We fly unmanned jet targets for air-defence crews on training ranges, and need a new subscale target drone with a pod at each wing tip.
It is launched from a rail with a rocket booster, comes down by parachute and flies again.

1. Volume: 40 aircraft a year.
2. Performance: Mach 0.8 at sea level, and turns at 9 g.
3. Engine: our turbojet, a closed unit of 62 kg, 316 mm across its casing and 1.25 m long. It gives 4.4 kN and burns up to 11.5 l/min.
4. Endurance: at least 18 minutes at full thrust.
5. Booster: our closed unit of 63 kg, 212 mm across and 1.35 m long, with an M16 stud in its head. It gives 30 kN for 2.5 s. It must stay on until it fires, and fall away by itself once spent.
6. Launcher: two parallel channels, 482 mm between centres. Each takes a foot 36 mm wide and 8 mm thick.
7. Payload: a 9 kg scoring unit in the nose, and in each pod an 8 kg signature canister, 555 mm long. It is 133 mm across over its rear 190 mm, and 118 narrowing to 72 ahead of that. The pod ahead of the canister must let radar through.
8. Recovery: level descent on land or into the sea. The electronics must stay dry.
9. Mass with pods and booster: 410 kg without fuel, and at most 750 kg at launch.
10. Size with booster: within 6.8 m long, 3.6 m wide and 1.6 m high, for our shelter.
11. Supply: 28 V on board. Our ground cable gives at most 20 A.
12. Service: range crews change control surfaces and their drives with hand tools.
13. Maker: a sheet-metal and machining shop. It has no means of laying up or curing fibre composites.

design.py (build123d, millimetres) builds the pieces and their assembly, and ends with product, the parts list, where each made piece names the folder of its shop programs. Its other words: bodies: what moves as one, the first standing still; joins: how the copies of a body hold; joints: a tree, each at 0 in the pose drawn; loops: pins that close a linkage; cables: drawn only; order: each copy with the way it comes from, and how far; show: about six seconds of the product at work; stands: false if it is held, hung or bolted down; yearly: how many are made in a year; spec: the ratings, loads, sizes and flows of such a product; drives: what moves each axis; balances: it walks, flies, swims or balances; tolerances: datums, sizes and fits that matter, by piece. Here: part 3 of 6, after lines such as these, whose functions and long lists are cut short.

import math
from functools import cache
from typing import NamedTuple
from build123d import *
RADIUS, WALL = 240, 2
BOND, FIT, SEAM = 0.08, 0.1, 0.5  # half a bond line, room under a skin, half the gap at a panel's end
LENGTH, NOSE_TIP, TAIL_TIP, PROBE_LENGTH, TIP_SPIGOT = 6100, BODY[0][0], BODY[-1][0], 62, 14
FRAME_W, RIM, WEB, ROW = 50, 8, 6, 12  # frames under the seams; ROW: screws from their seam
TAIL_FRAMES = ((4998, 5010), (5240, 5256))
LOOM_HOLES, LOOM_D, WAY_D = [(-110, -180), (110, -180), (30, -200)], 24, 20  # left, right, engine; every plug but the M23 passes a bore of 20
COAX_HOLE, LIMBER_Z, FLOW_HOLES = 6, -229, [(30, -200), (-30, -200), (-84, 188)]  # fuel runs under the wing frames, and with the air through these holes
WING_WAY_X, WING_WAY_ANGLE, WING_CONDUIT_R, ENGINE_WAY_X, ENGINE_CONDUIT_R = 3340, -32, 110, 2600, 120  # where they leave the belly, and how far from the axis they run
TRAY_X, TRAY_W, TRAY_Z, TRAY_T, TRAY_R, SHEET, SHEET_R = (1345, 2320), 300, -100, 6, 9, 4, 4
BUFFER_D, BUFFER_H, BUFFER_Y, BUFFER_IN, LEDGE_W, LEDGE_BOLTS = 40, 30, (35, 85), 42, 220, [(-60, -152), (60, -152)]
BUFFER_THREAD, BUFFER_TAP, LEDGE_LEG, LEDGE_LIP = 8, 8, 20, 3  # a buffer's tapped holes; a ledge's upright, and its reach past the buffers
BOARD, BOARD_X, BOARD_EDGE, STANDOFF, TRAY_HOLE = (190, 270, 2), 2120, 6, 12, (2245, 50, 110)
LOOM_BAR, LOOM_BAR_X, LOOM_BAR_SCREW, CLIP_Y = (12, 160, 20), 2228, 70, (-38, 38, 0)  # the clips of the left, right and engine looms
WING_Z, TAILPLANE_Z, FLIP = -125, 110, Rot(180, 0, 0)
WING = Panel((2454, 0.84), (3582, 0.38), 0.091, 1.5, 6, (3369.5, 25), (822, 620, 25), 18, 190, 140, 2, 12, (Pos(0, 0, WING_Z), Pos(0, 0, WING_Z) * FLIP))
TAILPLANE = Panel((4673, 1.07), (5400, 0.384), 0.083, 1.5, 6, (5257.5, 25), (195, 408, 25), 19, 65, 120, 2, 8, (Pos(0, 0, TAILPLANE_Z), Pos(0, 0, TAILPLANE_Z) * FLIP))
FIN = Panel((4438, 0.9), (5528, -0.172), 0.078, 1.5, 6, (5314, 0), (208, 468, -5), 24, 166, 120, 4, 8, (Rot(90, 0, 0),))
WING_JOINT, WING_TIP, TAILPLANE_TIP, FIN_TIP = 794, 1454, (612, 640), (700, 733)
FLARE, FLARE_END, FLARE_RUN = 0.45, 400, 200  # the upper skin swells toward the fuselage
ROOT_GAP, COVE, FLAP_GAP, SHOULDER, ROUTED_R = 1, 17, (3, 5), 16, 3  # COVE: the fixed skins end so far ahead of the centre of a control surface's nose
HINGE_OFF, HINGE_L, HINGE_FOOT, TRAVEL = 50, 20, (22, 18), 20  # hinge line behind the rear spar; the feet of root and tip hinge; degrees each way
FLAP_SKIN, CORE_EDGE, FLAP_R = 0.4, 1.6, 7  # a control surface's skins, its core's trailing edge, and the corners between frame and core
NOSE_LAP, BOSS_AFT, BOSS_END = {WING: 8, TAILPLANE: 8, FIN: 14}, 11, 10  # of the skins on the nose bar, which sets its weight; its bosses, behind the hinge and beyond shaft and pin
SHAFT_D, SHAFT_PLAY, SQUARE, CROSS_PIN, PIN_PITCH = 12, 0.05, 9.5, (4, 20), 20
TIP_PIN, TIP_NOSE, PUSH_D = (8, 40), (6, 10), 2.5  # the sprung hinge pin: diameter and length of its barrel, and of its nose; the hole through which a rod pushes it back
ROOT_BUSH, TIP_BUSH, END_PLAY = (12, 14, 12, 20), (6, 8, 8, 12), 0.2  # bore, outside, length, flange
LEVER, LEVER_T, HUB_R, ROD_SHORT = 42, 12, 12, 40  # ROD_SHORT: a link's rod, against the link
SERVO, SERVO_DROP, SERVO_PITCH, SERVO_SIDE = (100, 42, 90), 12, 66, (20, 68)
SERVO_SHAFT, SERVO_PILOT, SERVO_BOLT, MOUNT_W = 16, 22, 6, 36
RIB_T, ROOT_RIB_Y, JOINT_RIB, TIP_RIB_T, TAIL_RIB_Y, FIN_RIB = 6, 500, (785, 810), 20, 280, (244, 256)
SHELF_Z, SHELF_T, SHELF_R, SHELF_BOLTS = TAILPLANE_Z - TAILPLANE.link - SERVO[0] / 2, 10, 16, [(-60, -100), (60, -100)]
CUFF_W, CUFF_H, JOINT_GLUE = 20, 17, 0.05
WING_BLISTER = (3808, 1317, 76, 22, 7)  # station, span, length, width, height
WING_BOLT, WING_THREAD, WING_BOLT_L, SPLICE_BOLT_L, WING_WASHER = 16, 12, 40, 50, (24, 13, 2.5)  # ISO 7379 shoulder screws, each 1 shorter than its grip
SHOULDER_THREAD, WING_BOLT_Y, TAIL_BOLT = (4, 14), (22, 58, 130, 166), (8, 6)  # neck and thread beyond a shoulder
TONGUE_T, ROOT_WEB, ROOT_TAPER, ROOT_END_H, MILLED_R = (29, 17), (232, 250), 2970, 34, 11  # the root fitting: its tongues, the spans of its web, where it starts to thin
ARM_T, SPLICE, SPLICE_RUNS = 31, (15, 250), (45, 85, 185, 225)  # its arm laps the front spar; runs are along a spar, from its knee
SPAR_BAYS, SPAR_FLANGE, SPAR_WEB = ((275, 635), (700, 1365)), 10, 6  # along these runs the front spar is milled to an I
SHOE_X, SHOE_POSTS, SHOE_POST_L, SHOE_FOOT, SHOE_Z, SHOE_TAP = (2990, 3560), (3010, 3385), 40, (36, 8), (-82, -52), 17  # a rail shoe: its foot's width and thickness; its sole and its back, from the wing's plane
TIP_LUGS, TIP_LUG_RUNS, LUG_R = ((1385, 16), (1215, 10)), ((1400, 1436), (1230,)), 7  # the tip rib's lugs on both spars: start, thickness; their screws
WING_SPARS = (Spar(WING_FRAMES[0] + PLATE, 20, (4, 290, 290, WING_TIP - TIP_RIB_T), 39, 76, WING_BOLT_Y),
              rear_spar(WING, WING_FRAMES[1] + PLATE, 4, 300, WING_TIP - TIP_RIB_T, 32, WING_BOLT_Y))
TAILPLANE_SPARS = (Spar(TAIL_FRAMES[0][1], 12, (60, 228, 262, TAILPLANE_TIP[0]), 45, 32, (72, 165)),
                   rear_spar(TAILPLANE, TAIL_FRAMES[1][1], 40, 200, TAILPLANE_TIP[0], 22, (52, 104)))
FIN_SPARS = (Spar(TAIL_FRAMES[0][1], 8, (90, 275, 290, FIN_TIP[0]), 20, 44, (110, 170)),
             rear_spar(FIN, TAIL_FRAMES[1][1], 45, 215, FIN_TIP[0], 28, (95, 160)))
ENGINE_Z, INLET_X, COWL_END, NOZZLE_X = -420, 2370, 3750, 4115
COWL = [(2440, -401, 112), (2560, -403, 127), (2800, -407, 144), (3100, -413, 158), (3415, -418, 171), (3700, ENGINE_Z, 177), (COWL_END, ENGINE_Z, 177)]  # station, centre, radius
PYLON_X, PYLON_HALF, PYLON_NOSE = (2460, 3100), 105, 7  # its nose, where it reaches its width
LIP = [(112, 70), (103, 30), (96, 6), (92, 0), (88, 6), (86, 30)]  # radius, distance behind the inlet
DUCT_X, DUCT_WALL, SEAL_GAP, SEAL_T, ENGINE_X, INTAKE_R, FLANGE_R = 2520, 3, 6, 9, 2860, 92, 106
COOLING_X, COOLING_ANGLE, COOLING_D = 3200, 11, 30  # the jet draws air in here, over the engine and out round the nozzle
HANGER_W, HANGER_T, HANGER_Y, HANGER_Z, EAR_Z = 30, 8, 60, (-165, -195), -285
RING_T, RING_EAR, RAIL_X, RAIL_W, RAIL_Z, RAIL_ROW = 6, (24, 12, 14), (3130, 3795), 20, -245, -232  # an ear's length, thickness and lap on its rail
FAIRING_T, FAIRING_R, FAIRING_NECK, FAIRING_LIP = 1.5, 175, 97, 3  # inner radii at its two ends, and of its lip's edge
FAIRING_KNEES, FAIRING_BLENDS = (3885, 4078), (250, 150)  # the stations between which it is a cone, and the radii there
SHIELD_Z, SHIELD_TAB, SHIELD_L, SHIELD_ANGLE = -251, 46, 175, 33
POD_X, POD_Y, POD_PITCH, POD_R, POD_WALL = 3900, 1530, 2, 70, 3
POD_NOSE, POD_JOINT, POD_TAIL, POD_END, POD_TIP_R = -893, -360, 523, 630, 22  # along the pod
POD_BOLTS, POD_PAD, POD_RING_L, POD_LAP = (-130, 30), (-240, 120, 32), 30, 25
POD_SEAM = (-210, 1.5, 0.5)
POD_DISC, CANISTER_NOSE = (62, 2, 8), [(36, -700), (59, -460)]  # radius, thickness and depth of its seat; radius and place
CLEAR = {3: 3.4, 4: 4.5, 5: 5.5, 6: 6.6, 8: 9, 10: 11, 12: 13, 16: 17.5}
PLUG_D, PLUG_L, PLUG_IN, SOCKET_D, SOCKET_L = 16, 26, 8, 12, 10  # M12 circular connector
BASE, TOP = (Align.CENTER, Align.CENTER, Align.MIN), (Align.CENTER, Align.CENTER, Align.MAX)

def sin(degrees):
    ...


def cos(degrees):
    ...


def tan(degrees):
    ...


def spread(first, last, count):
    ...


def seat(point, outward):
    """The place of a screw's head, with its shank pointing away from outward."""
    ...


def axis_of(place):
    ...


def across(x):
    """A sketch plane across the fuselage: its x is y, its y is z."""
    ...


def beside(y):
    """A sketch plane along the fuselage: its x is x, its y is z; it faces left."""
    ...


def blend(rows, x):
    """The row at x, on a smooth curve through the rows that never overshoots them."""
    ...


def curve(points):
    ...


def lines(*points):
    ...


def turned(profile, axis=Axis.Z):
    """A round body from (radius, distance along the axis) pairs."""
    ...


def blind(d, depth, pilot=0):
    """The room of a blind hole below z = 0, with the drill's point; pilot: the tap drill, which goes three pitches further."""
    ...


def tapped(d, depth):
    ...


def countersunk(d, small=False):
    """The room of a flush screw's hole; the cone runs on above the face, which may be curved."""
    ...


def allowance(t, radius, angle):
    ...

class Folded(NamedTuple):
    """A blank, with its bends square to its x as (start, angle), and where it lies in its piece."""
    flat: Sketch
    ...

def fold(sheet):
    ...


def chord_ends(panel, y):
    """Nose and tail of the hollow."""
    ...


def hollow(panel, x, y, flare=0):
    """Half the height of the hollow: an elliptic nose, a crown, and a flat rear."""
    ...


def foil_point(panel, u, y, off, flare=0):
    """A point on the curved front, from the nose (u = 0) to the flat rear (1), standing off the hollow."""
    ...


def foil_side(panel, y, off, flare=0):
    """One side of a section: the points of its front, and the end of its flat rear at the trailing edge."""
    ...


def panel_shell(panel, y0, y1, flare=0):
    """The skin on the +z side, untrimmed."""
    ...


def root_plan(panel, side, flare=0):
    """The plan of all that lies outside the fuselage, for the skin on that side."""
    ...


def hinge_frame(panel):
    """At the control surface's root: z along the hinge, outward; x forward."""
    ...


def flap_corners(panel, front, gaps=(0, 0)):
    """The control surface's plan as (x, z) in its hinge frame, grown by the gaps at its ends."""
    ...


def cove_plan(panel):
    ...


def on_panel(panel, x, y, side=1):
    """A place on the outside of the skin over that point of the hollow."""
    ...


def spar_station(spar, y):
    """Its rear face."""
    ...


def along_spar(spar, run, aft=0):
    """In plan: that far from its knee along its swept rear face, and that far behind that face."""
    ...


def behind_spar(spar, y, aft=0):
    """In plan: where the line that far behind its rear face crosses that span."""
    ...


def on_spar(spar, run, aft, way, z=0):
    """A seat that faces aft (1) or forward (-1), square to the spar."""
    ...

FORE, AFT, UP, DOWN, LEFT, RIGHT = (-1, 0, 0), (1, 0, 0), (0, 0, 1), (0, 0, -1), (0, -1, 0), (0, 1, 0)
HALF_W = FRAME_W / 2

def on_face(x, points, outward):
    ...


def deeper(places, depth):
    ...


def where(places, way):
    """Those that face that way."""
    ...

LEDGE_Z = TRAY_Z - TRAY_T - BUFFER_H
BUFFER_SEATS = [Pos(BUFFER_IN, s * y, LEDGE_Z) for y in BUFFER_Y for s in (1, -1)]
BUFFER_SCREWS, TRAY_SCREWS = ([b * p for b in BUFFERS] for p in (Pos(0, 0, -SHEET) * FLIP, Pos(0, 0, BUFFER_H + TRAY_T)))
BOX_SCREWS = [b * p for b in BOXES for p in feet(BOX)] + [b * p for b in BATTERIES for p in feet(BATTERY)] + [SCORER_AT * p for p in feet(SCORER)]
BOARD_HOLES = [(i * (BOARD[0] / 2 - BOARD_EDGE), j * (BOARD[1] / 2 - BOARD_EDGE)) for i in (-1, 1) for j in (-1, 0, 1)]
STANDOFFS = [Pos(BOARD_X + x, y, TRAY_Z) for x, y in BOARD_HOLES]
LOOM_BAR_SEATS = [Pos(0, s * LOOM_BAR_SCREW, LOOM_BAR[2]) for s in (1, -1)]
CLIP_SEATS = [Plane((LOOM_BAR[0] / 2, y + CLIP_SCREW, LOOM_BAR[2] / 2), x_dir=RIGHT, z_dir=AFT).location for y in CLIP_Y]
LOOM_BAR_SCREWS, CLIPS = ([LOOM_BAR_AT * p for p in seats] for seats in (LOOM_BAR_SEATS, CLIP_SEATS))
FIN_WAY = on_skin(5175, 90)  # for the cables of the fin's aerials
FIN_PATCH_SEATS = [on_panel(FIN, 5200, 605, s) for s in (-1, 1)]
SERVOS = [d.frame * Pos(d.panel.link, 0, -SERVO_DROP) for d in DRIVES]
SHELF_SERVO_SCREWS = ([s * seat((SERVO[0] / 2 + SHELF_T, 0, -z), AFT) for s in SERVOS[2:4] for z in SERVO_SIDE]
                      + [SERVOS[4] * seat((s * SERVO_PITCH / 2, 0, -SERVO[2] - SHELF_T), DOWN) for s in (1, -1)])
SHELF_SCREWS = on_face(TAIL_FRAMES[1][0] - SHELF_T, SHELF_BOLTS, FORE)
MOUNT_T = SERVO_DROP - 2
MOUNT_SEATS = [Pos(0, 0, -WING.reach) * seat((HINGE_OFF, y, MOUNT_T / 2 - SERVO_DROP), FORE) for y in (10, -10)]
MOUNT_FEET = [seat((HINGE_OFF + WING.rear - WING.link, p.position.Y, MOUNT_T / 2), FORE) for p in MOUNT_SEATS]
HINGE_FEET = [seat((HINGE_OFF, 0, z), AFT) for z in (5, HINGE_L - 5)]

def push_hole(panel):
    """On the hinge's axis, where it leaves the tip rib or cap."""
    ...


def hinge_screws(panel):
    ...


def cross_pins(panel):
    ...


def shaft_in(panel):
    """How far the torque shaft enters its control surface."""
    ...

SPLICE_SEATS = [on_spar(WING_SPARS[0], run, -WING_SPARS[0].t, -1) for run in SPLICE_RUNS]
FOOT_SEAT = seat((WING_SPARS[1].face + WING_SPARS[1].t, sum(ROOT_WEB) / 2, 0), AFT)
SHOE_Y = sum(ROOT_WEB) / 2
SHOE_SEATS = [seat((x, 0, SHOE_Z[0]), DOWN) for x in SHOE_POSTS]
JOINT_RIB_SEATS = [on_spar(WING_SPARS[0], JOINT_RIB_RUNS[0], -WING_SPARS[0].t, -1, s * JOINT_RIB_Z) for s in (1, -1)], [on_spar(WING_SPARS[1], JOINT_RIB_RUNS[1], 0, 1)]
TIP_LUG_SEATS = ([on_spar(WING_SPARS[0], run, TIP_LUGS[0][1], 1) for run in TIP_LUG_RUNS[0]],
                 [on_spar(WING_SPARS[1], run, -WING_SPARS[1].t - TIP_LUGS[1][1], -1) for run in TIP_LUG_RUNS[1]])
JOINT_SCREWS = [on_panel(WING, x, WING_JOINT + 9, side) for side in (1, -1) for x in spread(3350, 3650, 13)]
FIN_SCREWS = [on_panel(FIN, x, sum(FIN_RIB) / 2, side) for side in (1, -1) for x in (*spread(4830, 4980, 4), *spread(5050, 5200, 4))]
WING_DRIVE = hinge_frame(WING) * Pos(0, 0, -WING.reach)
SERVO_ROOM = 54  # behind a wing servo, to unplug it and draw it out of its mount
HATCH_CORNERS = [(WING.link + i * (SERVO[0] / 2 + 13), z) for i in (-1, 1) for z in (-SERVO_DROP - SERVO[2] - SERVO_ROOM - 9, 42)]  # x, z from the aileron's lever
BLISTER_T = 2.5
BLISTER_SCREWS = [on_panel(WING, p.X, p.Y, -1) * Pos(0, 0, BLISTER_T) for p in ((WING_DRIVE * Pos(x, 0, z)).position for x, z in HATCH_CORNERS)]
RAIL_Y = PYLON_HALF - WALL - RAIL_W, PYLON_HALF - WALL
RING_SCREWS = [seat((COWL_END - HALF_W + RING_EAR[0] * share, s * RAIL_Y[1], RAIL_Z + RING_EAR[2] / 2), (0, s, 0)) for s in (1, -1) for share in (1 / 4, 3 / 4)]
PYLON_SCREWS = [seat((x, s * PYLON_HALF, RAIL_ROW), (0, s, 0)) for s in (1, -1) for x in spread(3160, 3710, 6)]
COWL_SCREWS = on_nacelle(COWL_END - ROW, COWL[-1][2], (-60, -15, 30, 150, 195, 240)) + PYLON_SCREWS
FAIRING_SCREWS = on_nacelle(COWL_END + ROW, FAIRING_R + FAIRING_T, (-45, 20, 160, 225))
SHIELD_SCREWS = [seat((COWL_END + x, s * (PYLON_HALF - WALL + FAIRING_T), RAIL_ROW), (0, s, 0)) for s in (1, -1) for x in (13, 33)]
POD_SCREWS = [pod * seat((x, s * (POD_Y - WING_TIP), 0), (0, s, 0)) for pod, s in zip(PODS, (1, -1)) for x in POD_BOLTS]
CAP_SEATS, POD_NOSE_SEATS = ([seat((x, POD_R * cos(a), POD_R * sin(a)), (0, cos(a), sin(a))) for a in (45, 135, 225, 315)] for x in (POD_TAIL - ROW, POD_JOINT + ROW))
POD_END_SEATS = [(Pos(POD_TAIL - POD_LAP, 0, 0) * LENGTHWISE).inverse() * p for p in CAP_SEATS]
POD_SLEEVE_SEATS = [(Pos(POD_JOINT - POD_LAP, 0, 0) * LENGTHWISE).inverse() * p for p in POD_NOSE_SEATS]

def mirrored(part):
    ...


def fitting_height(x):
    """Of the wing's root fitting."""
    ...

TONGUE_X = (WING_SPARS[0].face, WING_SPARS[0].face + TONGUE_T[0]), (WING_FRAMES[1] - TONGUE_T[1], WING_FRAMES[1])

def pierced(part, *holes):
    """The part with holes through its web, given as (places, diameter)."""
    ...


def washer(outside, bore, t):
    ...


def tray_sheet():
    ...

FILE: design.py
def make_tray():
    with BuildPart() as tray:
        add(fold(tray_sheet()))
        for places, d in ((BOX_SCREWS[:-4] + deeper(LOOM_BAR_SCREWS, LOOM_BAR[2]), 5), (TRAY_SCREWS, CLEAR[BUFFER_THREAD]), (STANDOFFS, 3)):
            with Locations(*places):
                Hole(d / 2, 12)
    return tray.part


def ledge_sheet():
    shelf = BUFFER_IN + BUFFER_D / 2 + LEDGE_LIP - SHEET - SHEET_R
    with BuildSketch() as flat:
        RectangleRounded(LEDGE_LEG + allowance(SHEET, SHEET_R, 90) + shelf, LEDGE_W, 5, align=(Align.MIN, Align.CENTER))
    return Folded(flat.sketch, SHEET, SHEET_R, [(LEDGE_LEG, 90)], Plane((0, 0, LEDGE_Z - SHEET - SHEET_R - LEDGE_LEG), x_dir=UP, z_dir=AFT))


def make_tray_ledge():
    with BuildPart() as ledge:
        add(fold(ledge_sheet()))
        for places, d in ((on_face(0, LEDGE_BOLTS, AFT), CLEAR[6]), (BUFFER_SEATS, CLEAR[BUFFER_THREAD])):
            with Locations(*places):
                Hole(d / 2, 2 * SHEET)
    return ledge.part


def make_loom_bar():
    """Bridges the tray's opening; its clips hold the looms, so that the tray's shaking doesn't reach the plugs."""
    with BuildPart() as bar:
        Box(*LOOM_BAR, align=BASE)
        for places, d in ((LOOM_BAR_SEATS, CLEAR[5]), (CLIP_SEATS, 5)):
            with Locations(*places):
                Hole(d / 2)
    return bar.part


def make_distribution_board():
    with BuildPart() as board:
        Box(*BOARD, align=BASE)
        with Locations(*BOARD_HOLES):
            Hole(3.2 / 2)
    return board.part


# ---------------------------------------------------------------- wing, tailplane and fin
def panel_skin(panel, y0, y1, side, screws=(), rooted=True, coved=True, flare=0):
    with BuildPart() as shell:
        add(panel_shell(panel, y0, y1, flare))
        if side < 0:
            mirror(about=Plane.XY, mode=Mode.REPLACE)
        if rooted:
            extrude(root_plan(panel, side, flare), 100, both=True, mode=Mode.INTERSECT)
        if coved:
            extrude(cove_plan(panel), 100, both=True, mode=Mode.SUBTRACT)
        if screws:
            with Locations(*where(screws, (0, 0, side))):
                add(countersunk(4, True), mode=Mode.SUBTRACT)
    return shell.part


PANEL_ROOT = 120  # the untrimmed skins begin here, inside the fuselage


@cache
def make_inner_upper_skin_right():
    return panel_skin(WING, PANEL_ROOT + 60, WING_JOINT - SEAM, 1, coved=False, flare=FLARE)


def make_inner_upper_skin_left():
    return mirrored(make_inner_upper_skin_right())


UNDER_DRIVE = Plane(WING_DRIVE * Rot(90, 0, 0))  # faces down; its x is forward from the aileron's lever, its y along the hinge


def servo_opening():
    """Its corners in plan; the servo and its link come out here"""
    x0, x1, low = WING.link - SERVO[0] / 2 - 4, WING.link + SERVO[0] / 2 + 4, -SERVO_DROP - SERVO[2] - SERVO_ROOM
    return [tuple(UNDER_DRIVE.from_local_coords(p))[:2] for p in ((x0, low), (x1, low), (x1, 30), (-26, 30), (-26, -4), (x0, -4))]


def shoe_opening(x):
    """Round a post of the rail shoe"""
    return [(x + i * (SHOE_POST_L / 2 + 2), ROOT_WEB[j > 0] + 2 * j) for i, j in ((-1, -1), (1, -1), (1, 1), (-1, 1))]


LOWER_OPENINGS = [(servo_opening(), 2 * ROUTED_R), *((shoe_opening(x), ROUTED_R) for x in SHOE_POSTS)]  # corners, and their radius


@cache
def make_inner_lower_skin_right():
    with BuildPart() as shell:
        add(panel_skin(WING, PANEL_ROOT, WING_JOINT - SEAM, -1, coved=False))
        with Locations(*BLISTER_SCREWS):
            Hole(CLEAR[4] / 2, 6)
        for corners, radius in LOWER_OPENINGS:
            with BuildSketch() as opening:
                Polygon(*corners, align=None)
                fillet(opening.vertices(), radius)
            extrude(amount=60, dir=DOWN, mode=Mode.SUBTRACT)
    return shell.part


def make_inner_lower_skin_left():
    return mirrored(make_inner_lower_skin_right())


def make_outer_skin_a():
    """On top of the right wing, and under the left one."""
    return panel_skin(WING, WING_JOINT + SEAM, WING_TIP - SEAM, 1, JOINT_SCREWS, rooted=False)


def make_outer_skin_b():
    return panel_skin(WING, WING_JOINT + SEAM, WING_TIP - SEAM, -1, JOINT_SCREWS, rooted=False)


@cache
def make_tailplane_upper_skin_right():
    return panel_skin(TAILPLANE, PANEL_ROOT, TAILPLANE_TIP[0], 1)


def make_tailplane_upper_skin_left():
    return mirrored(make_tailplane_upper_skin_right())


@cache
def make_tailplane_lower_skin_right():
    return panel_skin(TAILPLANE, PANEL_ROOT, TAILPLANE_TIP[0], -1)


def make_tailplane_lower_skin_left():
    return mirrored(make_tailplane_lower_skin_right())


def make_fin_skin_left():
    return pierced(panel_skin(FIN, PANEL_ROOT + 40, FIN_TIP[0], 1, FIN_SCREWS), (FIN_PATCH_SEATS[1:], COAX_HOLE))


def make_fin_skin_right():
    return pierced(panel_skin(FIN, PANEL_ROOT + 40, FIN_TIP[0], -1, FIN_SCREWS), (FIN_PATCH_SEATS[:1], COAX_HOLE))


def spar_height(panel, spar, run):
    """Half of it, that far from the knee: the spar is as high as the hollow of its panel."""
    return min(hollow(panel, *along_spar(spar, run, aft)) for aft in (0, -spar.t))


def spar_length(spar):
    """From its knee to its outer end."""
    return (spar.span[3] - spar.span[1] - spar.t * sin(spar.sweep)) / cos(spar.sweep) - 0.3

def spar_blank(spar, edge, holes):
    """From (place, half height) pairs; it is lightened at those holes that leave room."""
    with BuildSketch() as flat:
        Polygon(*((s, -h) for s, h in edge), *edge[::-1], align=None)
        for s, h in holes:
            if (r := min(h / 2, h - spar.t)) > 10:
                with Locations((s, 0)):
                    Circle(math.floor(r), mode=Mode.SUBTRACT)
    return flat.sketch


def spar_sheet(panel, spar):
    inner, knee, leaves, _ = spar.span
    radius = (6 if spar.t < 12 else 8) * spar.t  # 7075-T6 cracks in a tighter bend
    lead = radius * tan(spar.sweep / 2)
    start, bend = knee - inner - lead, allowance(spar.t, radius, spar.sweep)

    def at(run):
        return start + bend + run - lead, spar_height(panel, spar, run)
    first, last = (leaves - knee) / cos(spar.sweep), spar_length(spar)
    edge = [(0, spar.root / 2), (at(first)[0], spar.root / 2), *map(at, spread(first + 25, last, 13))]
    flat = spar_blank(spar, edge, map(at, range(round(first) + 110, round(last) - 60, 90)))
    return Folded(flat, spar.t, radius, [(start, spar.sweep)] if spar.sweep else [], Plane((spar.face, inner, 0), x_dir=RIGHT, z_dir=AFT))


def front_spar_sheet():
    """The wing's front spar is straight, and begins on the root fitting's arm."""
    spar, last = WING_SPARS[0], spar_length(WING_SPARS[0])
    edge = [(run, spar_height(WING, spar, run)) for run in spread(SPLICE[0], last, 14)]
    plane = Plane((*along_spar(spar, 0, -spar.t), 0), x_dir=(sin(spar.sweep), cos(spar.sweep), 0), z_dir=axis_of(on_spar(spar, 0, 0, 1)))
    return Folded(spar_blank(spar, edge, []), spar.t, 0, [], plane)


def spar_piece(panel, spar, bolt, hinged=False):
    with BuildPart() as piece:
        add(fold(spar_sheet(panel, spar)))
        with Locations(*(seat((spar.face, y, 0), FORE) for y in spar.bolts)):
            Hole(bolt / 2, 2 * spar.t)
        if hinged:
            with Locations(*(hinge_frame(panel) * p for p in hinge_screws(panel))):
                add(countersunk(4), mode=Mode.SUBTRACT)
    return piece.part


def make_wing_front_spar():
    sheet = front_spar_sheet()
    with BuildPart() as spar:
        add(fold(sheet))
        for offset_by in (0, (sheet.t + SPAR_WEB) / 2):
            with BuildSketch(sheet.plane.offset(offset_by)) as pockets:
                for bay in SPAR_BAYS:
                    edge = [(run, spar_height(WING, WING_SPARS[0], run) - SPAR_FLANGE) for run in bay]
                    Polygon(*((run, -h) for run, h in edge), *edge[::-1], align=None)
                fillet(pockets.vertices(), 7)
            extrude(amount=(sheet.t - SPAR_WEB) / 2, mode=Mode.SUBTRACT)
        for places, d in ((SPLICE_SEATS, WING_BOLT), (JOINT_RIB_SEATS[0], CLEAR[6]), (TIP_LUG_SEATS[0], 8)):
            with Locations(*places):
                Hole(d / 2, 2 * WING_SPARS[0].t)
    return spar.part


@cache
def make_wing_rear_spar():
    return pierced(spar_piece(WING, WING_SPARS[1], WING_BOLT, True), ([hinge_frame(WING) * p for p in MOUNT_SEATS], CLEAR[5]),
                   ([FOOT_SEAT], CLEAR[8]), (JOINT_RIB_SEATS[1], CLEAR[6]), (deeper(TIP_LUG_SEATS[1], TIP_LUGS[1][1]), 6))


TONGUE_SEATS = [seat((x, y, 0), FORE) for x, _ in TONGUE_X for y in WING_BOLT_Y]
SHOE_TAPS = [seat((x, SHOE_Y, s * fitting_height(x) / 2), (0, 0, s)) for x in SHOE_POSTS for s in (1, -1)]  # in both faces, for either wing


@cache
def make_root_fitting():
    """Lies between the wing frames, with a tongue on each. Its arm takes the swept front spar, and its web turns that spar's moment square to the fuselage"""
    (front, rear), (y0, y1), inner = WING_SPARS, ROOT_WEB, WING_SPARS[0].span[0]
    (x0, x1), (x2, x3) = TONGUE_X
    crotch, heel = behind_spar(front, y1, ARM_T), (x0, front.span[1] - front.t / tan(front.sweep))
    with BuildPart() as fitting:
        with BuildSketch() as plan:
            Polygon((x0, inner), (x1, inner), (x1, y0), (x2, y0), (x2, inner), (x3, inner), (x3, y0), (rear.face, y0), (rear.face, y1), crotch,
                    along_spar(front, SPLICE[1], ARM_T), along_spar(front, SPLICE[1]), heel, align=None)
            fillet(plan.vertices().sort_by_distance(crotch)[0], 20)
            fillet([plan.vertices().sort_by_distance((x, y0))[0] for x in (x1, x2, x3)], MILLED_R)
        extrude(amount=front.root / 2, both=True)
        with BuildSketch(Plane.XZ):
            side = [(x, fitting_height(x) / 2) for x in (x0 - 1, ROOT_TAPER, rear.face + 1)]
            Polygon(*((x, -z) for x, z in side), *side[::-1], align=None)
        extrude(amount=-ROOT_RIB_Y, mode=Mode.INTERSECT)
        with Locations(*TONGUE_SEATS, *deeper(SPLICE_SEATS, front.t)):
            Hole(WING_BOLT / 2, ARM_T + 1)
        with Locations(seat((WING_WAY_X, y1, 0), RIGHT)):
            Hole(WAY_D / 2, y1 - y0 + 1)
        with Locations(*deeper([FOOT_SEAT], rear.t)):
            add(tapped(8, 20), mode=Mode.SUBTRACT)
        with Locations(*SHOE_TAPS[:2]):
            add(tapped(8, SHOE_TAP), mode=Mode.SUBTRACT)
        with Locations(SHOE_TAPS[2]):
            Hole(8 / 2, front.root)
    return fitting.part


def make_rail_shoe():
    """A T under each wing root, screwed to the root fitting by two posts. It runs in a channel of the launcher's twin rail, and the centre of mass lies within its length"""
    (sole, back), (width, t) = SHOE_Z, SHOE_FOOT
    posts = [[(x + s * SHOE_POST_L / 2, -fitting_height(x + s * SHOE_POST_L / 2) / 2) for s in (1, -1)] for x in SHOE_POSTS]
    with BuildPart() as shoe:
        with BuildSketch(Plane.XZ):
            Polygon((SHOE_X[0], sole), (SHOE_X[1], sole), (SHOE_X[1], back), (posts[1][0][0], back), *posts[1], (posts[1][1][0], back), (posts[0][0][0], back), *posts[0], align=None)
        extrude(amount=(ROOT_WEB[1] - ROOT_WEB[0]) / 2, both=True)
        with Locations((sum(SHOE_X) / 2, 0, sole)):
            Box(SHOE_X[1] - SHOE_X[0], width, t, align=BASE)
        with Locations(*SHOE_SEATS):
            add(countersunk(8), mode=Mode.SUBTRACT)
            Hole(CLEAR[8] / 2, -sole)
    return shoe.part


def make_tailplane_front_spar():
    return spar_piece(TAILPLANE, TAILPLANE_SPARS[0], TAIL_BOLT[0])


def make_tailplane_rear_spar():
    return spar_piece(TAILPLANE, TAILPLANE_SPARS[1], TAIL_BOLT[1], True)


def make_fin_front_spar():
    return spar_piece(FIN, FIN_SPARS[0], TAIL_BOLT[0])


def make_fin_rear_spar():
    return spar_piece(FIN, FIN_SPARS[1], TAIL_BOLT[1], True)


def between(spars, y0, y1):
    """The stations between which a rib fits."""
    return spar_station(spars[0], y1) + 0.5, spar_station(spars[1], y0) - spars[1].t / cos(spars[1].sweep) - 0.5


def rib(panel, y0, y1, x0, x1, windows=0, screws=()):
    """A flat rib that fills the hollow between two stations"""
    top = [(x, min(hollow(panel, x, y) for y in (y0, y1))) for x in (x0 + (x1 - x0) * k ** 1.6 for k in spread(0, 1, 21))]
    with BuildPart() as piece:
        with BuildSketch(beside(y1)):
            with BuildLine():
                Spline(*top)
                Polyline(top[-1], (x1, 0), (x0, 0), top[0])
            make_face()
            mirror(about=Plane.XZ)
            for k in range(windows):
                x = x0 + (x1 - x0) * (k + 0.5) / windows
                with Locations((x, 0)):
                    SlotOverall((x1 - x0) / windows - 25, max(round(hollow(panel, x + 30, y0)) - 4, 14), mode=Mode.SUBTRACT)
        extrude(amount=y1 - y0)
        if near := [p for p in screws if x0 < p.position.X < x1]:
            with Locations(*deeper(near, panel.wall)):
                add(tapped(4, 9), mode=Mode.SUBTRACT)
    return piece.part


def make_root_rib():
    return rib(WING, ROOT_RIB_Y, ROOT_RIB_Y + RIB_T, *between(WING_SPARS, ROOT_RIB_Y, ROOT_RIB_Y + RIB_T), windows=3)


def shaped_rib(plan):
    """A wing rib of that plan, whose edges follow both skins across the sweep"""
    def section(y):
        top = [Vector(x, y, hollow(WING, x, y) - JOINT_GLUE) for x in spread(box.min.X - 2, box.max.X + 2, 25)]
        bottom = [Vector(p.X, y, -p.Z) for p in top]
        return Wire([curve(top), *lines(top[-1], bottom[-1]), curve(bottom[::-1]), *lines(bottom[0], top[0])])
    box = plan.bounding_box()
    with BuildPart() as piece:
        add(Solid.make_loft([section(y) for y in spread(box.min.Y - 2, box.max.Y + 2, 5)]))
        extrude(plan, WING_SPARS[0].root, both=True, mode=Mode.INTERSECT)
    return piece.part


def make_joint_rib():
    """Screwed to both spars, it shares the wing's torque between them."""
    front, rear = WING_SPARS
    with BuildSketch() as plan:
        Polygon(*(behind_spar(rear, y, -rear.t) for y in JOINT_RIB), *(behind_spar(front, y) for y in JOINT_RIB[::-1]), align=None)
    with BuildPart() as piece:
        add(shaped_rib(plan.sketch))
        with Locations(*deeper(JOINT_SCREWS, WING.wall)):
            add(tapped(4, 9), mode=Mode.SUBTRACT)
        with Locations(*JOINT_RIB_TAPS):
            add(tapped(6, 17), mode=Mode.SUBTRACT)
    return piece.part


JOINT_RIB_TAPS = [p for spar, seats in zip(WING_SPARS, JOINT_RIB_SEATS) for p in deeper(seats, spar.t)]
TIP_RIB = WING_TIP - TIP_RIB_T, WING_TIP
TIP_RIB_X = round(chord_ends(WING, WING_TIP)[0] + 30), round(chord_ends(WING, TIP_RIB[0])[1] - 50)
TIP_RIB_SEATS = [deeper([place.inverse() * p for p in POD_SCREWS[2 * k:2 * k + 2]], 2 * (POD_Y - WING_TIP)) for k, place in enumerate(WING.places)]


def tip_rib(k):
    """A lug is screwed to each spar, so that the pod hangs on metal. The pod's two bolts lie on its pitched axis, which makes the rib handed."""
    (front, rear), (x0, x1), (y0, y1) = WING_SPARS, TIP_RIB_X, TIP_RIB
    lugs = [[behind_spar(spar, y0, first), along_spar(spar, run, first), along_spar(spar, run, first + t), behind_spar(spar, y0, first + t)]
            for spar, (run, t), first in zip(WING_SPARS, TIP_LUGS, (0, -rear.t - TIP_LUGS[1][1]))]
    with BuildSketch() as plan:
        Polygon((x0, y0), *lugs[0], *lugs[1], (x1, y0), (x1, y1), (x0, y1), align=None)
        fillet([plan.vertices().sort_by_distance(corner)[0] for corner in (lugs[0][0], lugs[0][3], lugs[1][0])], LUG_R)
        with Locations(Pos(*lugs[1][3]) * Rot(0, 0, -rear.sweep) * Pos(LUG_R, 0)):  # clears the rear spar's corner
            Circle(LUG_R, mode=Mode.SUBTRACT)
    with BuildPart() as piece:
        add(shaped_rib(plan.sketch))
        for places, d, depth in ((TIP_RIB_SEATS[k], 8, TIP_RIB_T + 1), (TIP_LUG_SEATS[0], CLEAR[8], TIP_RIB_T), (TIP_LUG_SEATS[1], CLEAR[6], TIP_RIB_T), ([push_hole(WING)], PUSH_D, 2 * TIP_RIB_T)):
            with Locations(*places):
                Hole(d / 2, depth)
    return piece.part


def make_tip_rib_right():
    return tip_rib(0)


def make_tip_rib_left():
    return tip_rib(1)


def make_tailplane_rib():
    return rib(TAILPLANE, TAIL_RIB_Y, TAIL_RIB_Y + RIB_T, *between(TAILPLANE_SPARS, TAIL_RIB_Y, TAIL_RIB_Y + RIB_T), windows=2)


def make_fin_nose_rib():
    return rib(FIN, *FIN_RIB, chord_ends(FIN, FIN_RIB[1])[0] + 20, FIN_SPARS[0].face - 0.5, screws=FIN_SCREWS)


def make_fin_box_rib():
    return pierced(rib(FIN, *FIN_RIB, *between(FIN_SPARS, *FIN_RIB), screws=FIN_SCREWS), ([seat((FIN_WAY.position.X, FIN_RIB[0], 0), LEFT)], WAY_D))


def tip_cap(panel, y0, y1, rounding):
    """Closes a panel: it thins toward its end, and its nose is rounded off in plan."""
    def section(turn):
        y = y0 + 2 * BOND + (y1 - y0) * sin(turn)
        front, end = foil_side(panel, y, panel.wall)
        shorter, thinner = 1 - rounding * (1 - cos(turn)) / (end.X - front[0].X), max(cos(turn), 0.2)
        top = [Vector(end.X - (end.X - p.X) * shorter, y, p.Z * thinner) for p in front]
        bottom = [Vector(p.X, y, -p.Z) for p in top]
        return Wire([curve(bottom[:0:-1] + top), *lines(top[-1], end, (end.X, y, -end.Z), bottom[-1])])
    with BuildPart() as cap:
        add(Solid.make_loft([section(turn) for turn in (0, 20, 38, 55, 75)]))
        with Locations(push_hole(panel)):
            Hole(PUSH_D / 2, 2 * (y1 - y0))
    return cap.part


def make_tailplane_cap():
    return tip_cap(TAILPLANE, *TAILPLANE_TIP, 55)


def make_fin_cap():
    return tip_cap(FIN, *FIN_TIP, 30)


def make_joint_cuff():
    """A low fence round the wing's nose, over the joint of its skins."""
    def section(y):
        steps = spread(-0.88, 0.88, 33)
        inner = [foil_point(WING, u, y, WING.wall + 0.28) for u in steps]
        out = [foil_point(WING, u, y, WING.wall + 2 + (CUFF_H - 2) * (1 - abs(u / 0.88) ** 8)) for u in steps]
        return Wire([curve(out), *lines(out[-1], inner[-1]), curve(inner[::-1]), *lines(inner[0], out[0])])
    with BuildPart() as cuff:
        add(Solid.make_loft([section(WING_JOINT + y) for y in (4 - CUFF_W, 4)], ruled=True))
    return cuff.part


def upper_wing(off, *span):
    """The upper half of the wing, grown by so much."""
    sides = [foil_side(WING, y, WING.wall + off) for y in span]
    return Solid.make_loft([Wire([curve(p), *lines(p[-1], end, (end.X, end.Y, -5), (p[0].X, end.Y, -5), p[0])]) for p, end in sides], ruled=True)


@cache
def make_wing_blister_right():
    x, y, length, width, high = WING_BLISTER
    with BuildPart() as blister:
        with BuildSketch(on_panel(WING, x, y) * Pos(0, 0, high)):
            SlotOverall(length, width)
        extrude(amount=-2 * high)
        fillet(blister.faces().sort_by(Axis.Z)[-1].edges(), high - 1)
        add(upper_wing(2 * BOND, WING_JOINT, WING_TIP), mode=Mode.SUBTRACT)
    return blister.part


def make_wing_blister_left():
    return mirrored(make_wing_blister_right())


@cache
def make_servo_cover_right():
    """Lies under the wing, with a blister over the aileron's link"""
    def wing(off):
        return upper_wing(off, ROOT_RIB_Y, JOINT_RIB[1] + 100).mirror(Plane.XY)

    def blister(wall):
        with BuildPart() as bulge:
            with BuildSketch(UNDER_DRIVE):
                with Locations((WING.link / 2 + 6, 13)):
                    SlotOverall(WING.link + 110 - 2 * wall, 44 - 2 * wall)
            extrude(amount=LEVER + 18 - wall)
            fillet(bulge.edges().group_by(Axis.Z)[0], 12 - wall)
        return bulge.part
    with BuildPart() as cover:
        with BuildSketch(UNDER_DRIVE):
            (x0, z0), (x1, z1) = HATCH_CORNERS[0], HATCH_CORNERS[-1]
            with Locations(((x0 + x1) / 2, (z0 + z1) / 2)):
                RectangleRounded(x1 - x0 + 16, z1 - z0 + 16, 8)
        extrude(amount=60)
        add(wing(BLISTER_T + BOND), mode=Mode.INTERSECT)
        add(blister(0))
        add([blister(BLISTER_T), wing(BOND + 0.04)], mode=Mode.SUBTRACT)
        with Locations(*BLISTER_SCREWS):
            Hole(CLEAR[4] / 2, 6)
    return cover.part


def make_servo_cover_left():
    return mirrored(make_servo_cover_right())


def flap_section(panel, z, depth=0):
    """At z along the hinge, and that deep under the outside: chord behind the hinge, half the trailing edge's thickness, slope of the flat faces, and nose radius."""
    def height(x):
        p = (hinge_frame(panel) * Pos(x, 0, z)).position
        return p.X - panel.trail[0] - panel.trail[1] * p.Y, panel.wall + hollow(panel, p.X, p.Y)
    (d0, h0), (d1, h1) = height(-40), height(-41)
    chord, slope = 40 - d0 / (d1 - d0), h0 - h1
    return chord, h0 - slope * (chord - 40) - depth * math.hypot(1, slope), slope, (h0 + (40 + panel.nose) * slope) / math.hypot(1, slope) - depth


def flank_plane(panel, depth=0):
    """That deep under a control surface's flank on the +y side, and facing into it."""
    (c0, e0, slope, _), (c1, e1, *_) = (flap_section(panel, z, depth) for z in (0, 100))
    along = Vector(c0 - c1, e1 - e0, 100)
    return Plane((-c0, e0, 0), x_dir=along, z_dir=Vector(1, slope, 0).cross(along))


UNDER_SKIN = FLAP_SKIN + BOND


def flap_inside(panel):
    """What lies between a control surface's skins, in its hinge frame: a round nose, and two flat flanks. Its ends are untrimmed."""
    def section(z):
        chord, edge, slope, r = flap_section(panel, z, UNDER_SKIN)
        x, y, end = panel.nose - r * slope / math.hypot(1, slope), r / math.hypot(1, slope), (CORE_EDGE / 2 - edge) / slope - chord
        return Wire([Edge.make_three_point_arc((x, -y, z), (panel.nose + r, 0, z), (x, y, z)),
                     *lines((x, y, z), *((end - s * CORE_EDGE / 2 * slope, s * CORE_EDGE / 2 - CORE_EDGE / 2 * slope ** 2, z) for s in (1, -1)), (x, -y, z))])
    return Solid.make_loft([section(-30), section(panel.flap[1] + 70)], ruled=True)


def skin_front(panel, z):
    """Where the flanks leave the nose."""
    *_, slope, r = flap_section(panel, z, UNDER_SKIN)
    return panel.nose - r * slope / math.hypot(1, slope)


def frame_plan(panel, grown=0):
    """The nose bar, with a boss at the root for the shaft and one at the tip for the pin; it runs on past both ends."""
    length, back = panel.flap[1], math.floor(skin_front(panel, 0) - NOSE_LAP[panel])
    ends = [(-30, shaft_in(panel) + BOSS_END), (length + 70, length - TIP_PIN[1] - BOSS_END)]
    root, tip = [[(HINGE_OFF, z0), (-BOSS_AFT - grown, z0), (-BOSS_AFT - grown, z1 + s * grown), (back - grown, z1 + s * grown)] for (z0, z1), s in zip(ends, (1, -1))]
    with BuildSketch() as plan:
        Polygon(*tip, *root[::-1], align=None)
        for x, radius in ((-BOSS_AFT - grown, FLAP_R + grown), (back - grown, FLAP_R - grown)):
            fillet([v for v in plan.vertices() if abs(v.X - x) < 1e-4 and 0 < v.Y < length], radius)
    return plan.sketch


def flap(panel):
    """A control surface's frame: the nose bar and its two bosses.
    It comes off when its cross pins are driven out, its shaft is drawn, and a 2 mm rod through the cap or tip rib (with the pod off) pushes its sprung tip pin back."""
    square = flank_plane(panel).z_dir
    with BuildPart() as piece:
        add(flap_inside(panel))
        with BuildSketch(Plane.XZ):
            add(frame_plan(panel))
            Polygon(*flap_corners(panel, HINGE_OFF), align=None, mode=Mode.INTERSECT)
        extrude(amount=30, dir=square, both=True, mode=Mode.INTERSECT)  # its edges are square to one flank
        with Locations(FLIP):
            add(blind(SHAFT_D, shaft_in(panel) + 2), mode=Mode.SUBTRACT)
        with Locations((0, 0, panel.flap[1])):
            add(blind(TIP_PIN[0] + SHAFT_PLAY, TIP_PIN[1]), mode=Mode.SUBTRACT)
        with Locations(*cross_pins(panel)):
            Hole(CROSS_PIN[0] / 2, 30)
    return piece.part


def flap_core(panel):
    """Closed-cell PMI foam of 75 kg/m3; its ends and the trailing edge behind it are sealed with epoxy filler in the surface's colour"""
    with BuildPart() as core:
        add(flap_inside(panel))
        with BuildSketch(Plane.XZ):
            Polygon(*flap_corners(panel, panel.nose), align=None)
            add(frame_plan(panel, BOND), mode=Mode.SUBTRACT)
        extrude(amount=30, dir=flank_plane(panel).z_dir, both=True, mode=Mode.INTERSECT)
    return core.part


def flap_skin_places(panel):
    """In the hinge frame, on the +y and the -y flank: one flat blank serves both."""
    plane = flank_plane(panel, FLAP_SKIN / 2)
    origin, along, normal = (Vector(v.X, -v.Y, v.Z) for v in (plane.origin, plane.x_dir, plane.z_dir))
    return [plane.location, Plane(origin, x_dir=along, z_dir=-normal).location]


def flap_skin(panel):
    """Flat, from the nose to the trailing edge; its front edge is faired to the nose with epoxy filler."""
    plane, length = flank_plane(panel, FLAP_SKIN / 2), panel.flap[1]

    def on_flank(x, z):
        point = plane.intersect(Axis((x, 0, z), RIGHT))
        return tuple(plane.to_local_coords(point))[:2]
    with BuildPart() as skin:
        with BuildSketch():
            Polygon(*(on_flank(x, z) for x, z in flap_corners(panel, HINGE_OFF)), align=None)
            Polygon(*(on_flank(x, z) for z, way in ((-30, 1), (length + 70, -1)) for x in (skin_front(panel, z), -flap_section(panel, z)[0])[::way]), align=None, mode=Mode.INTERSECT)
            with Locations(*(on_flank(0, p.position.Z) for p in cross_pins(panel))):
                Circle(CLEAR[CROSS_PIN[0]] / 2, mode=Mode.SUBTRACT)
        extrude(amount=FLAP_SKIN / 2, both=True)
    return skin.part


def make_aileron():
    return flap(WING)


def make_elevator():
    return flap(TAILPLANE)


def make_rudder():
    return flap(FIN)


def make_aileron_core():
    return flap_core(WING)


def make_elevator_core():
    return flap_core(TAILPLANE)


def make_rudder_core():
    return flap_core(FIN)


def make_aileron_skin():
    return flap_skin(WING)


def make_elevator_skin():
    return flap_skin(TAILPLANE)


def make_rudder_skin():
    return flap_skin(FIN)


# ---------------------------------------------------------------- the drives of the control surfaces
def torque_shaft(panel):
    with BuildPart() as shaft:
        with Locations((0, 0, -panel.reach)):
            Cylinder((SHAFT_D - SHAFT_PLAY) / 2, panel.reach + shaft_in(panel), align=BASE)
        with BuildSketch(Plane.XY.offset(-panel.reach)):  # the square that the lever drives
            Circle(SHAFT_D)
            Rectangle(SQUARE, SQUARE, mode=Mode.SUBTRACT)
        extrude(amount=LEVER_T, mode=Mode.SUBTRACT)
        with Locations(*cross_pins(panel)):
            Hole(CROSS_PIN[0] / 2, SHAFT_D)
    return shaft.part


def make_aileron_shaft():
    return torque_shaft(WING)


def make_elevator_shaft():
    return torque_shaft(TAILPLANE)


def make_rudder_shaft():
    return torque_shaft(FIN)


def hinge_block(bush, half, foot):
    """Screwed to the rear spar at x = HINGE_OFF, toward which it widens; its bush's flange lies on z = 0."""
    with BuildPart() as block:
        with BuildSketch():
            Circle(half)
            Polygon((0, -half), (HINGE_OFF, -foot / 2), (HINGE_OFF, foot / 2), (0, half), align=None)
        extrude(amount=HINGE_L)
        Hole(bush[1] / 2)
        with Locations(*HINGE_FEET):
            add(tapped(4, 10), mode=Mode.SUBTRACT)
    return block.part


def make_root_hinge():
    return hinge_block(ROOT_BUSH, 9.5, HINGE_FOOT[0])


def make_tip_hinge():
    return hinge_block(TIP_BUSH, 6.5, HINGE_FOOT[1])


def make_lever():
    with BuildPart() as lever:
        with BuildSketch():
            flank = math.degrees(math.asin((HUB_R - 8) / LEVER))
            corners = [(x + r * sin(flank), r * cos(flank)) for x, r in ((0, HUB_R), (LEVER, 8))]
            Polygon(*((x, -y) for x, y in corners), *corners[::-1], align=None)
            Circle(HUB_R)
            with Locations((LEVER, 0)):
                Circle(8)
            Rectangle(SQUARE + SHAFT_PLAY, SQUARE + SHAFT_PLAY, mode=Mode.SUBTRACT)
        extrude(amount=LEVER_T)
        with Locations((LEVER, 0)):
            Hole(6 / 2)
        with Locations(seat((0, HUB_R, LEVER_T / 2), RIGHT)):
            Hole(4 / 2, HUB_R - 1)
    return lever.part


def make_servo_mount():
    """Stands out from the wing's rear spar; the servo's face lies on z = 0."""
    foot = MOUNT_FEET[0].position.X
    with BuildPart() as mount:
        with BuildSketch() as plan:
            with Locations((foot, 0)):
                Rectangle(SERVO[0] / 2 - foot, MOUNT_W, align=(Align.MIN, Align.CENTER))
            fillet(plan.vertices().group_by(Axis.X)[-1], 8)
        extrude(amount=MOUNT_T)
        Hole((SERVO_PILOT + 0.5) / 2)
        with Locations((SERVO_PITCH / 2, 0), (-SERVO_PITCH / 2, 0)):
            Hole(CLEAR[SERVO_BOLT] / 2)
        with Locations(*MOUNT_FEET):
            add(tapped(5, 15), mode=Mode.SUBTRACT)
    return mount.part


def shelf_sheet():
    leg, face = 28, TAIL_FRAMES[1][0]
    flat_at = leg + allowance(SHELF_T, SHELF_R, 90) - face - SHELF_R  # from stations to the blank
    half = [(0, 80), *((face + x + flat_at, y) for x, y in ((22, 80), (48, 132), (98, 132), (146, 50), (248, 40)))]
    with BuildSketch() as flat:
        Polygon(*((x, -y) for x, y in half), *half[::-1], align=None)
        fillet(flat.vertices(), 6)
        with Locations((SERVOS[4].position.X + flat_at, 0)):  # for the rudder servo's plug
            Circle(PLUG_D / 2 + 2, mode=Mode.SUBTRACT)
    return Folded(flat.sketch, SHELF_T, SHELF_R, [(leg, 90)], Plane((face - SHELF_T, 0, SHELF_Z - SHELF_T - SHELF_R - leg), x_dir=UP, z_dir=AFT))


def make_servo_shelf():
    with BuildPart() as shelf:
        add(fold(shelf_sheet()))
        for places, d in ((SHELF_SCREWS, CLEAR[8]), (SHELF_SERVO_SCREWS, CLEAR[SERVO_BOLT])):
            with Locations(*places):
                Hole(d / 2, SHELF_T + 1)
    return shelf.part


# ---------------------------------------------------------------- nacelle
PYLON_ARC = ((PYLON_X[1] - PYLON_X[0] - PYLON_NOSE) ** 2 + PYLON_HALF ** 2 - PYLON_NOSE ** 2) / (2 * (PYLON_HALF - PYLON_NOSE))
COOLING_PORT = seat((COOLING_X, (cooled := blend(COWL, COOLING_X))[1], cooled[0] + cooled[1] * sin(COOLING_ANGLE)), RIGHT)

def cowl_body(inset, past=0):
    """The round nacelle, with the pylon that joins it to the belly."""
    def circle(x):
        (z, r), slope = blend(COWL, x), blend(COWL, x + 0.5)[1] - blend(COWL, x - 0.5)[1]
        return Wire.make_circle(r - inset * math.hypot(1, slope), Plane((x, 0, z), x_dir=LEFT, z_dir=AFT))
    nose, centre = Vector(PYLON_X[0] + PYLON_NOSE, 0), Vector(PYLON_X[1], PYLON_HALF - PYLON_ARC)
    touch, half = nose + (nose - centre).normalized() * (PYLON_NOSE - inset), PYLON_HALF - inset
    with BuildPart() as body:
        add(Solid.make_loft([circle(x) for x in spread(COWL[0][0] - past, COWL_END + past, 28)]))
        with BuildSketch(Plane.XY.offset(COWL[0][1])):
            with BuildLine():
                ThreePointArc((touch.X, -touch.Y), (PYLON_X[0] + inset, 0), touch)
                RadiusArc(touch, (PYLON_X[1], half), PYLON_ARC - inset)
                Polyline((PYLON_X[1], half), (COWL_END + past, half), (COWL_END + past, -half), (PYLON_X[1], -half))
                RadiusArc((PYLON_X[1], -half), (touch.X, -touch.Y), PYLON_ARC - inset)
            make_face()
        extrude(amount=-COWL[0][1] - 200 + past)
    return body.part


@cache
def make_cowl_right():
    def belly(x):
        half = PYLON_HALF - PYLON_ARC + math.sqrt((PYLON_ARC - WALL) ** 2 - (PYLON_X[1] - x) ** 2)
        return x, -math.sqrt((RADIUS + 1) ** 2 - max(half, 0) ** 2)
    edge = [belly(x) for x in spread(*PYLON_X, 9)]
    with BuildPart() as cowl:
        add(cowl_body(0, 5))
        add(cowl_body(WALL, 10), mode=Mode.SUBTRACT)
        with BuildSketch(beside(BOND)):
            with BuildLine():
                Spline(*edge, tangents=[(1, 0), (1, 0)])
                Polyline(edge[-1], (COWL_END - SEAM, edge[-1][1]), (COWL_END - SEAM, -700), (COWL[0][0], -700), (COWL[0][0], edge[0][1]), edge[0])
            make_face()
        extrude(amount=RADIUS, dir=RIGHT, mode=Mode.INTERSECT)
        with Locations(*where(COWL_SCREWS, RIGHT)):
            add(countersunk(5, True), mode=Mode.SUBTRACT)
        with Locations(COOLING_PORT):
            Hole(COOLING_D / 2, COOLING_D)
    return cowl.part


def make_cowl_left():
    return mirrored(make_cowl_right())


def make_inlet_lip():
    """Its z runs aft from the inlet. The cowls are bonded to its outer spigot, the duct to its inner one."""
    (r, z), throat, end = LIP[0], LIP[-1][0], DUCT_X - INLET_X
    z -= 2 * BOND
    with BuildPart() as lip:
        with BuildSketch(Plane.XZ):
            with BuildLine():
                Spline((r, z), *LIP[1:])
                Polyline(LIP[-1], (throat, end), (throat + DUCT_WALL, end), (throat + DUCT_WALL, 26), (95, 26), (r - 8, z - 6),
                         (r - 8, z + 14), (r - WALL - 0.5, z + 14), (r - WALL - 0.5, z), (r, z))
            make_face()
        revolve(axis=Axis.Z)
    return lip.part


def make_inlet_duct():
    """Widens from the lip's throat to the engine's face"""
    throat, end = LIP[-1][0], ENGINE_X - SEAL_GAP
    with BuildPart() as duct:
        for wall, mode in ((DUCT_WALL, Mode.ADD), (0, Mode.SUBTRACT)):
            if not wall:
                add(Solid.make_cylinder(FLANGE_R, 5, Plane((end - 5, 0, ENGINE_Z), z_dir=AFT)))
                add(Solid.make_cylinder(throat + 2 * DUCT_WALL, 22, Plane((DUCT_X - 14, 0, COWL[0][1]), z_dir=AFT)))
            for x, z, r in ((DUCT_X, COWL[0][1], throat), (end, ENGINE_Z, INTAKE_R)):
                with BuildSketch(across(x)):
                    with Locations((0, z)):
                        Circle(r + wall)
            loft(mode=mode)
        add(Solid.make_cylinder(throat + DUCT_WALL + 0.15, 14, Plane((DUCT_X - 14, 0, COWL[0][1]), z_dir=AFT)), mode=Mode.SUBTRACT)
    return duct.part


def make_duct_seal():
    """Drawn free; the engine's flange squeezes it by a third"""
    return washer(2 * FLANGE_R, 2 * INTAKE_R, SEAL_T)


def make_engine_hanger():
    with BuildPart() as hanger:
        with BuildSketch(across(-HANGER_T)):
            with Locations((0, (HANGER_Z[0] + EAR_Z) / 2)):
                SlotCenterToCenter(HANGER_Z[0] - EAR_Z, HANGER_W, rotation=90)
        extrude(amount=HANGER_T)
        for heights, d in ((HANGER_Z, 8), ((EAR_Z,), 10)):
            with Locations(*on_face(0, [(0, z) for z in heights], AFT)):
                Hole(CLEAR[d] / 2, 2 * HANGER_T)
    return hanger.part


def make_cowl_ring():
    """Carries the cowls and the exhaust fairing. It hangs by two ears from the pylon rails, which draw its heat off, and nowhere touches the engine"""
    r, (length, t, lap) = FAIRING_R - FIT, RING_EAR
    with BuildPart() as piece:
        with BuildSketch(across(COWL_END - HALF_W)) as front:
            with Locations((0, ENGINE_Z)):
                Circle(r)
            with Locations(*((s * (RAIL_Y[0] - t / 2), RAIL_Z + lap) for s in (1, -1))):
                Rectangle(t, FRAME_W, align=(Align.CENTER, Align.MAX))
            fillet([v for v in front.vertices() if ENGINE_Z + r / 2 < v.Y < RAIL_Z], MILLED_R)
        extrude(amount=length)
        with Locations(seat((COWL_END, 0, ENGINE_Z), AFT)):
            Cylinder(r, FRAME_W)
            Hole(r - RING_T)
        with Locations(*COWL_SCREWS[:6], *FAIRING_SCREWS, *deeper(RING_SCREWS, RAIL_W)):
            Hole(5 / 2, 15)
    return piece.part


def rail_section():
    with BuildSketch() as section:
        with Locations((RAIL_Y[1], RAIL_Z)):
            Rectangle(RAIL_W, 40, align=(Align.MAX, Align.MIN))
        Circle(RADIUS + FIT, mode=Mode.SUBTRACT)
    return section.sketch


@cache
def make_pylon_rail_right():
    with BuildPart() as rail:
        extrude(across(RAIL_X[0]) * rail_section(), RAIL_X[1] - RAIL_X[0], AFT)
        with Locations(*deeper(where(PYLON_SCREWS, RIGHT), WALL), *deeper(where(SHIELD_SCREWS, RIGHT), FAIRING_T)):
            add(tapped(5, 10), mode=Mode.SUBTRACT)
        with Locations(*where(RING_SCREWS, RIGHT)):
            add(countersunk(5), mode=Mode.SUBTRACT)
            Hole(CLEAR[5] / 2, RAIL_W + 1)
    return rail.part


def make_pylon_rail_left():
    return mirrored(make_pylon_rail_right())


FAIRING_L, FAIRING_HOLE = NOZZLE_X - COWL_END - SEAM, 2 * (FAIRING_NECK - FAIRING_LIP) - 1
FAIRING_AT = Plane((NOZZLE_X, 0, ENGINE_Z), x_dir=RIGHT, z_dir=FORE).location


def fairing_line():
    """The inside of the exhaust fairing, from the cowl aft, as (radius, z): a drum, a straight cone, and a hollow run into the nozzle's lip."""
    corners = [(FAIRING_R, FAIRING_L), (FAIRING_R, NOZZLE_X - FAIRING_KNEES[0]), (FAIRING_NECK + 1, NOZZLE_X - FAIRING_KNEES[1]), (FAIRING_NECK, FAIRING_T), (FAIRING_HOLE / 2, FAIRING_T)]
    with BuildLine() as line:
        Polyline(*corners)
        for corner, radius in zip(corners[1:], (*FAIRING_BLENDS, FAIRING_LIP)):
            fillet(line.vertices().sort_by_distance(corner)[0], radius)
    return line.line


def make_exhaust_fairing():
    with BuildPart() as fairing:
        with BuildSketch(Plane.XZ):
            with BuildLine():
                offset(fairing_line(), FAIRING_T, side=Side.LEFT)
            make_face()
        revolve(axis=Axis.Z)
        with Locations(*(FAIRING_AT.inverse() * p for p in FAIRING_SCREWS)):
            Hole(CLEAR[5] / 2, 5)
    return fairing.part


def shield_sheet(side):
    """Closes the pylon behind the cowl, between belly and exhaust."""
    y0, bend = PYLON_HALF - WALL, allowance(FAIRING_T, 2 * FAIRING_T, SHIELD_ANGLE)
    top = [(SHIELD_TAB + bend + run, -math.sqrt((RADIUS + 2) ** 2 - (y0 - run * sin(SHIELD_ANGLE)) ** 2)) for run in spread(0, SHIELD_L, 4)]
    with BuildSketch() as flat:
        with BuildLine():
            Spline(*top)
            Polyline(top[-1], (top[-1][0], SHIELD_Z), (0, SHIELD_Z), (0, top[0][1]), top[0])
        make_face()
    return Folded(flat.sketch, FAIRING_T, 2 * FAIRING_T, [(SHIELD_TAB, side * SHIELD_ANGLE)], beside(side * y0 + FAIRING_T * (side > 0)).shift_origin((COWL_END + SEAM, side * y0 + FAIRING_T * (side > 0), 0)))


def heat_shield(side):
    with BuildPart() as shield:
        add(fold(shield_sheet(side)))
        with Locations(*where(SHIELD_SCREWS, (0, side, 0))):
            Hole(CLEAR[5] / 2, 5)
    return shield.part


def make_heat_shield_right():
    return heat_shield(1)


def make_heat_shield_left():
    return heat_shield(-1)


# ---------------------------------------------------------------- tip pods; x runs aft along the pod
POD_BORE = POD_R - POD_WALL - 0.05  # what goes into the tube is turned to suit the measured bore of each lot


def pod_nose_radius(x):
    return blend([(POD_NOSE, POD_TIP_R), (POD_NOSE + 250, 50), (POD_JOINT - POD_LAP, POD_R), (POD_JOINT, POD_R)], x)[0]


def pod_nose_body(inset, past=0):
    points = [(x, pod_nose_radius(x) - inset) for x in spread(POD_NOSE - past, POD_JOINT - SEAM + past, 22)]
    with BuildPart() as body:
        with BuildSketch(Plane.XZ * Rot(180, 0, 0)):
            with BuildLine():
                Spline(*points)
                Polyline(points[-1], (points[-1][0], 0), (points[0][0], 0), points[0])
            make_face()
        revolve(axis=Axis.X)
    return body.part


def make_pod_nose_half():
    with BuildPart() as half:
        add(pod_nose_body(0))
        add(pod_nose_body(POD_WALL, 2), mode=Mode.SUBTRACT)
        split(bisect_by=Plane.XY.offset(BOND))
    return half.part


def make_pod_tip():
    """Hollow, with the nose's wall, so that radar passes it too; its bore is straight up to the dome, for turning."""
    r = POD_TIP_R - POD_WALL
    spigot, bore = r - 0.5, r - 2.5
    top = math.sqrt(r ** 2 - bore ** 2)
    with BuildPart() as tip:
        with BuildSketch(Plane.XZ):
            with BuildLine():
                ThreePointArc((POD_TIP_R, 0), (POD_TIP_R * cos(45), POD_TIP_R * sin(45)), (0, POD_TIP_R))
                Line((0, POD_TIP_R), (0, r))
                ThreePointArc((0, r), (r * cos(60), r * sin(60)), (bore, top))
                Polyline((bore, top), (bore, -TIP_SPIGOT), (spigot - 1, -TIP_SPIGOT), (spigot, 1 - TIP_SPIGOT), (spigot, 0), (POD_TIP_R, 0))
            make_face()
        revolve(axis=Axis.Z)
    return tip.part


def make_pod_tube():
    with BuildPart() as tube:
        with BuildSketch(across(POD_JOINT)):
            Circle(POD_R)
            Circle(POD_R - POD_WALL, mode=Mode.SUBTRACT)
        extrude(amount=POD_TAIL - POD_JOINT)
        with BuildSketch(across(POD_SEAM[0])):
            Circle(POD_R + 1)
            Circle(POD_R - POD_SEAM[2], mode=Mode.SUBTRACT)
        extrude(amount=POD_SEAM[1], mode=Mode.SUBTRACT)
        with Locations(*(seat((x, 0, 0), RIGHT) for x in POD_BOLTS)):
            Hole(CLEAR[8] / 2, 2 * POD_R)
        with Locations(*CAP_SEATS, *POD_NOSE_SEATS):
            add(countersunk(4), mode=Mode.SUBTRACT)
    return tube.part


def sleeve_profile(bore, length):
    return [(bore, 0), (POD_BORE - 1, 0), (POD_BORE, 1), (POD_BORE, length - 1), (POD_BORE - 1, length), (bore, length)]


POD_SLEEVE_PROFILE, POD_RING_PROFILE = sleeve_profile(61, 2 * POD_LAP), sleeve_profile(52, POD_RING_L)
POD_CAP_L = POD_END - POD_TAIL + POD_LAP
POD_CAP_PROFILE = [(60, 0), (POD_BORE - 1, 0), (POD_BORE, 1), (POD_BORE, POD_CAP_L - 3), (POD_BORE - 3, POD_CAP_L),
                   (POD_DISC[0], POD_CAP_L), (POD_DISC[0], POD_CAP_L - POD_DISC[2]), (60, POD_CAP_L - POD_DISC[2])]


def make_pod_sleeve():
    """Bonded into the nose and screwed into the tube, where it holds the canister against the front ring"""
    with BuildPart() as sleeve:
        add(turned(POD_SLEEVE_PROFILE))
        with Locations(*POD_SLEEVE_SEATS):
            Hole(4 / 2, 14)
    return sleeve.part


def make_pod_ring():
    """Keeps the tube round under a bolt"""
    with BuildPart() as piece:
        add(turned(POD_RING_PROFILE))
        with Locations(seat((0, 0, POD_RING_L / 2), AFT)):
            Hole(CLEAR[8] / 2, 2 * POD_R)
    return piece.part


def make_pod_end():
    with BuildPart() as end:
        add(turned(POD_CAP_PROFILE))
        with Locations(*POD_END_SEATS):
            Hole(4 / 2, 14)
    return end.part


def make_pod_disc():
    """Closes the pod's end."""
    with BuildPart() as disc:
        Cylinder(POD_DISC[0] - 0.2, POD_DISC[1], align=BASE)
    return disc.part
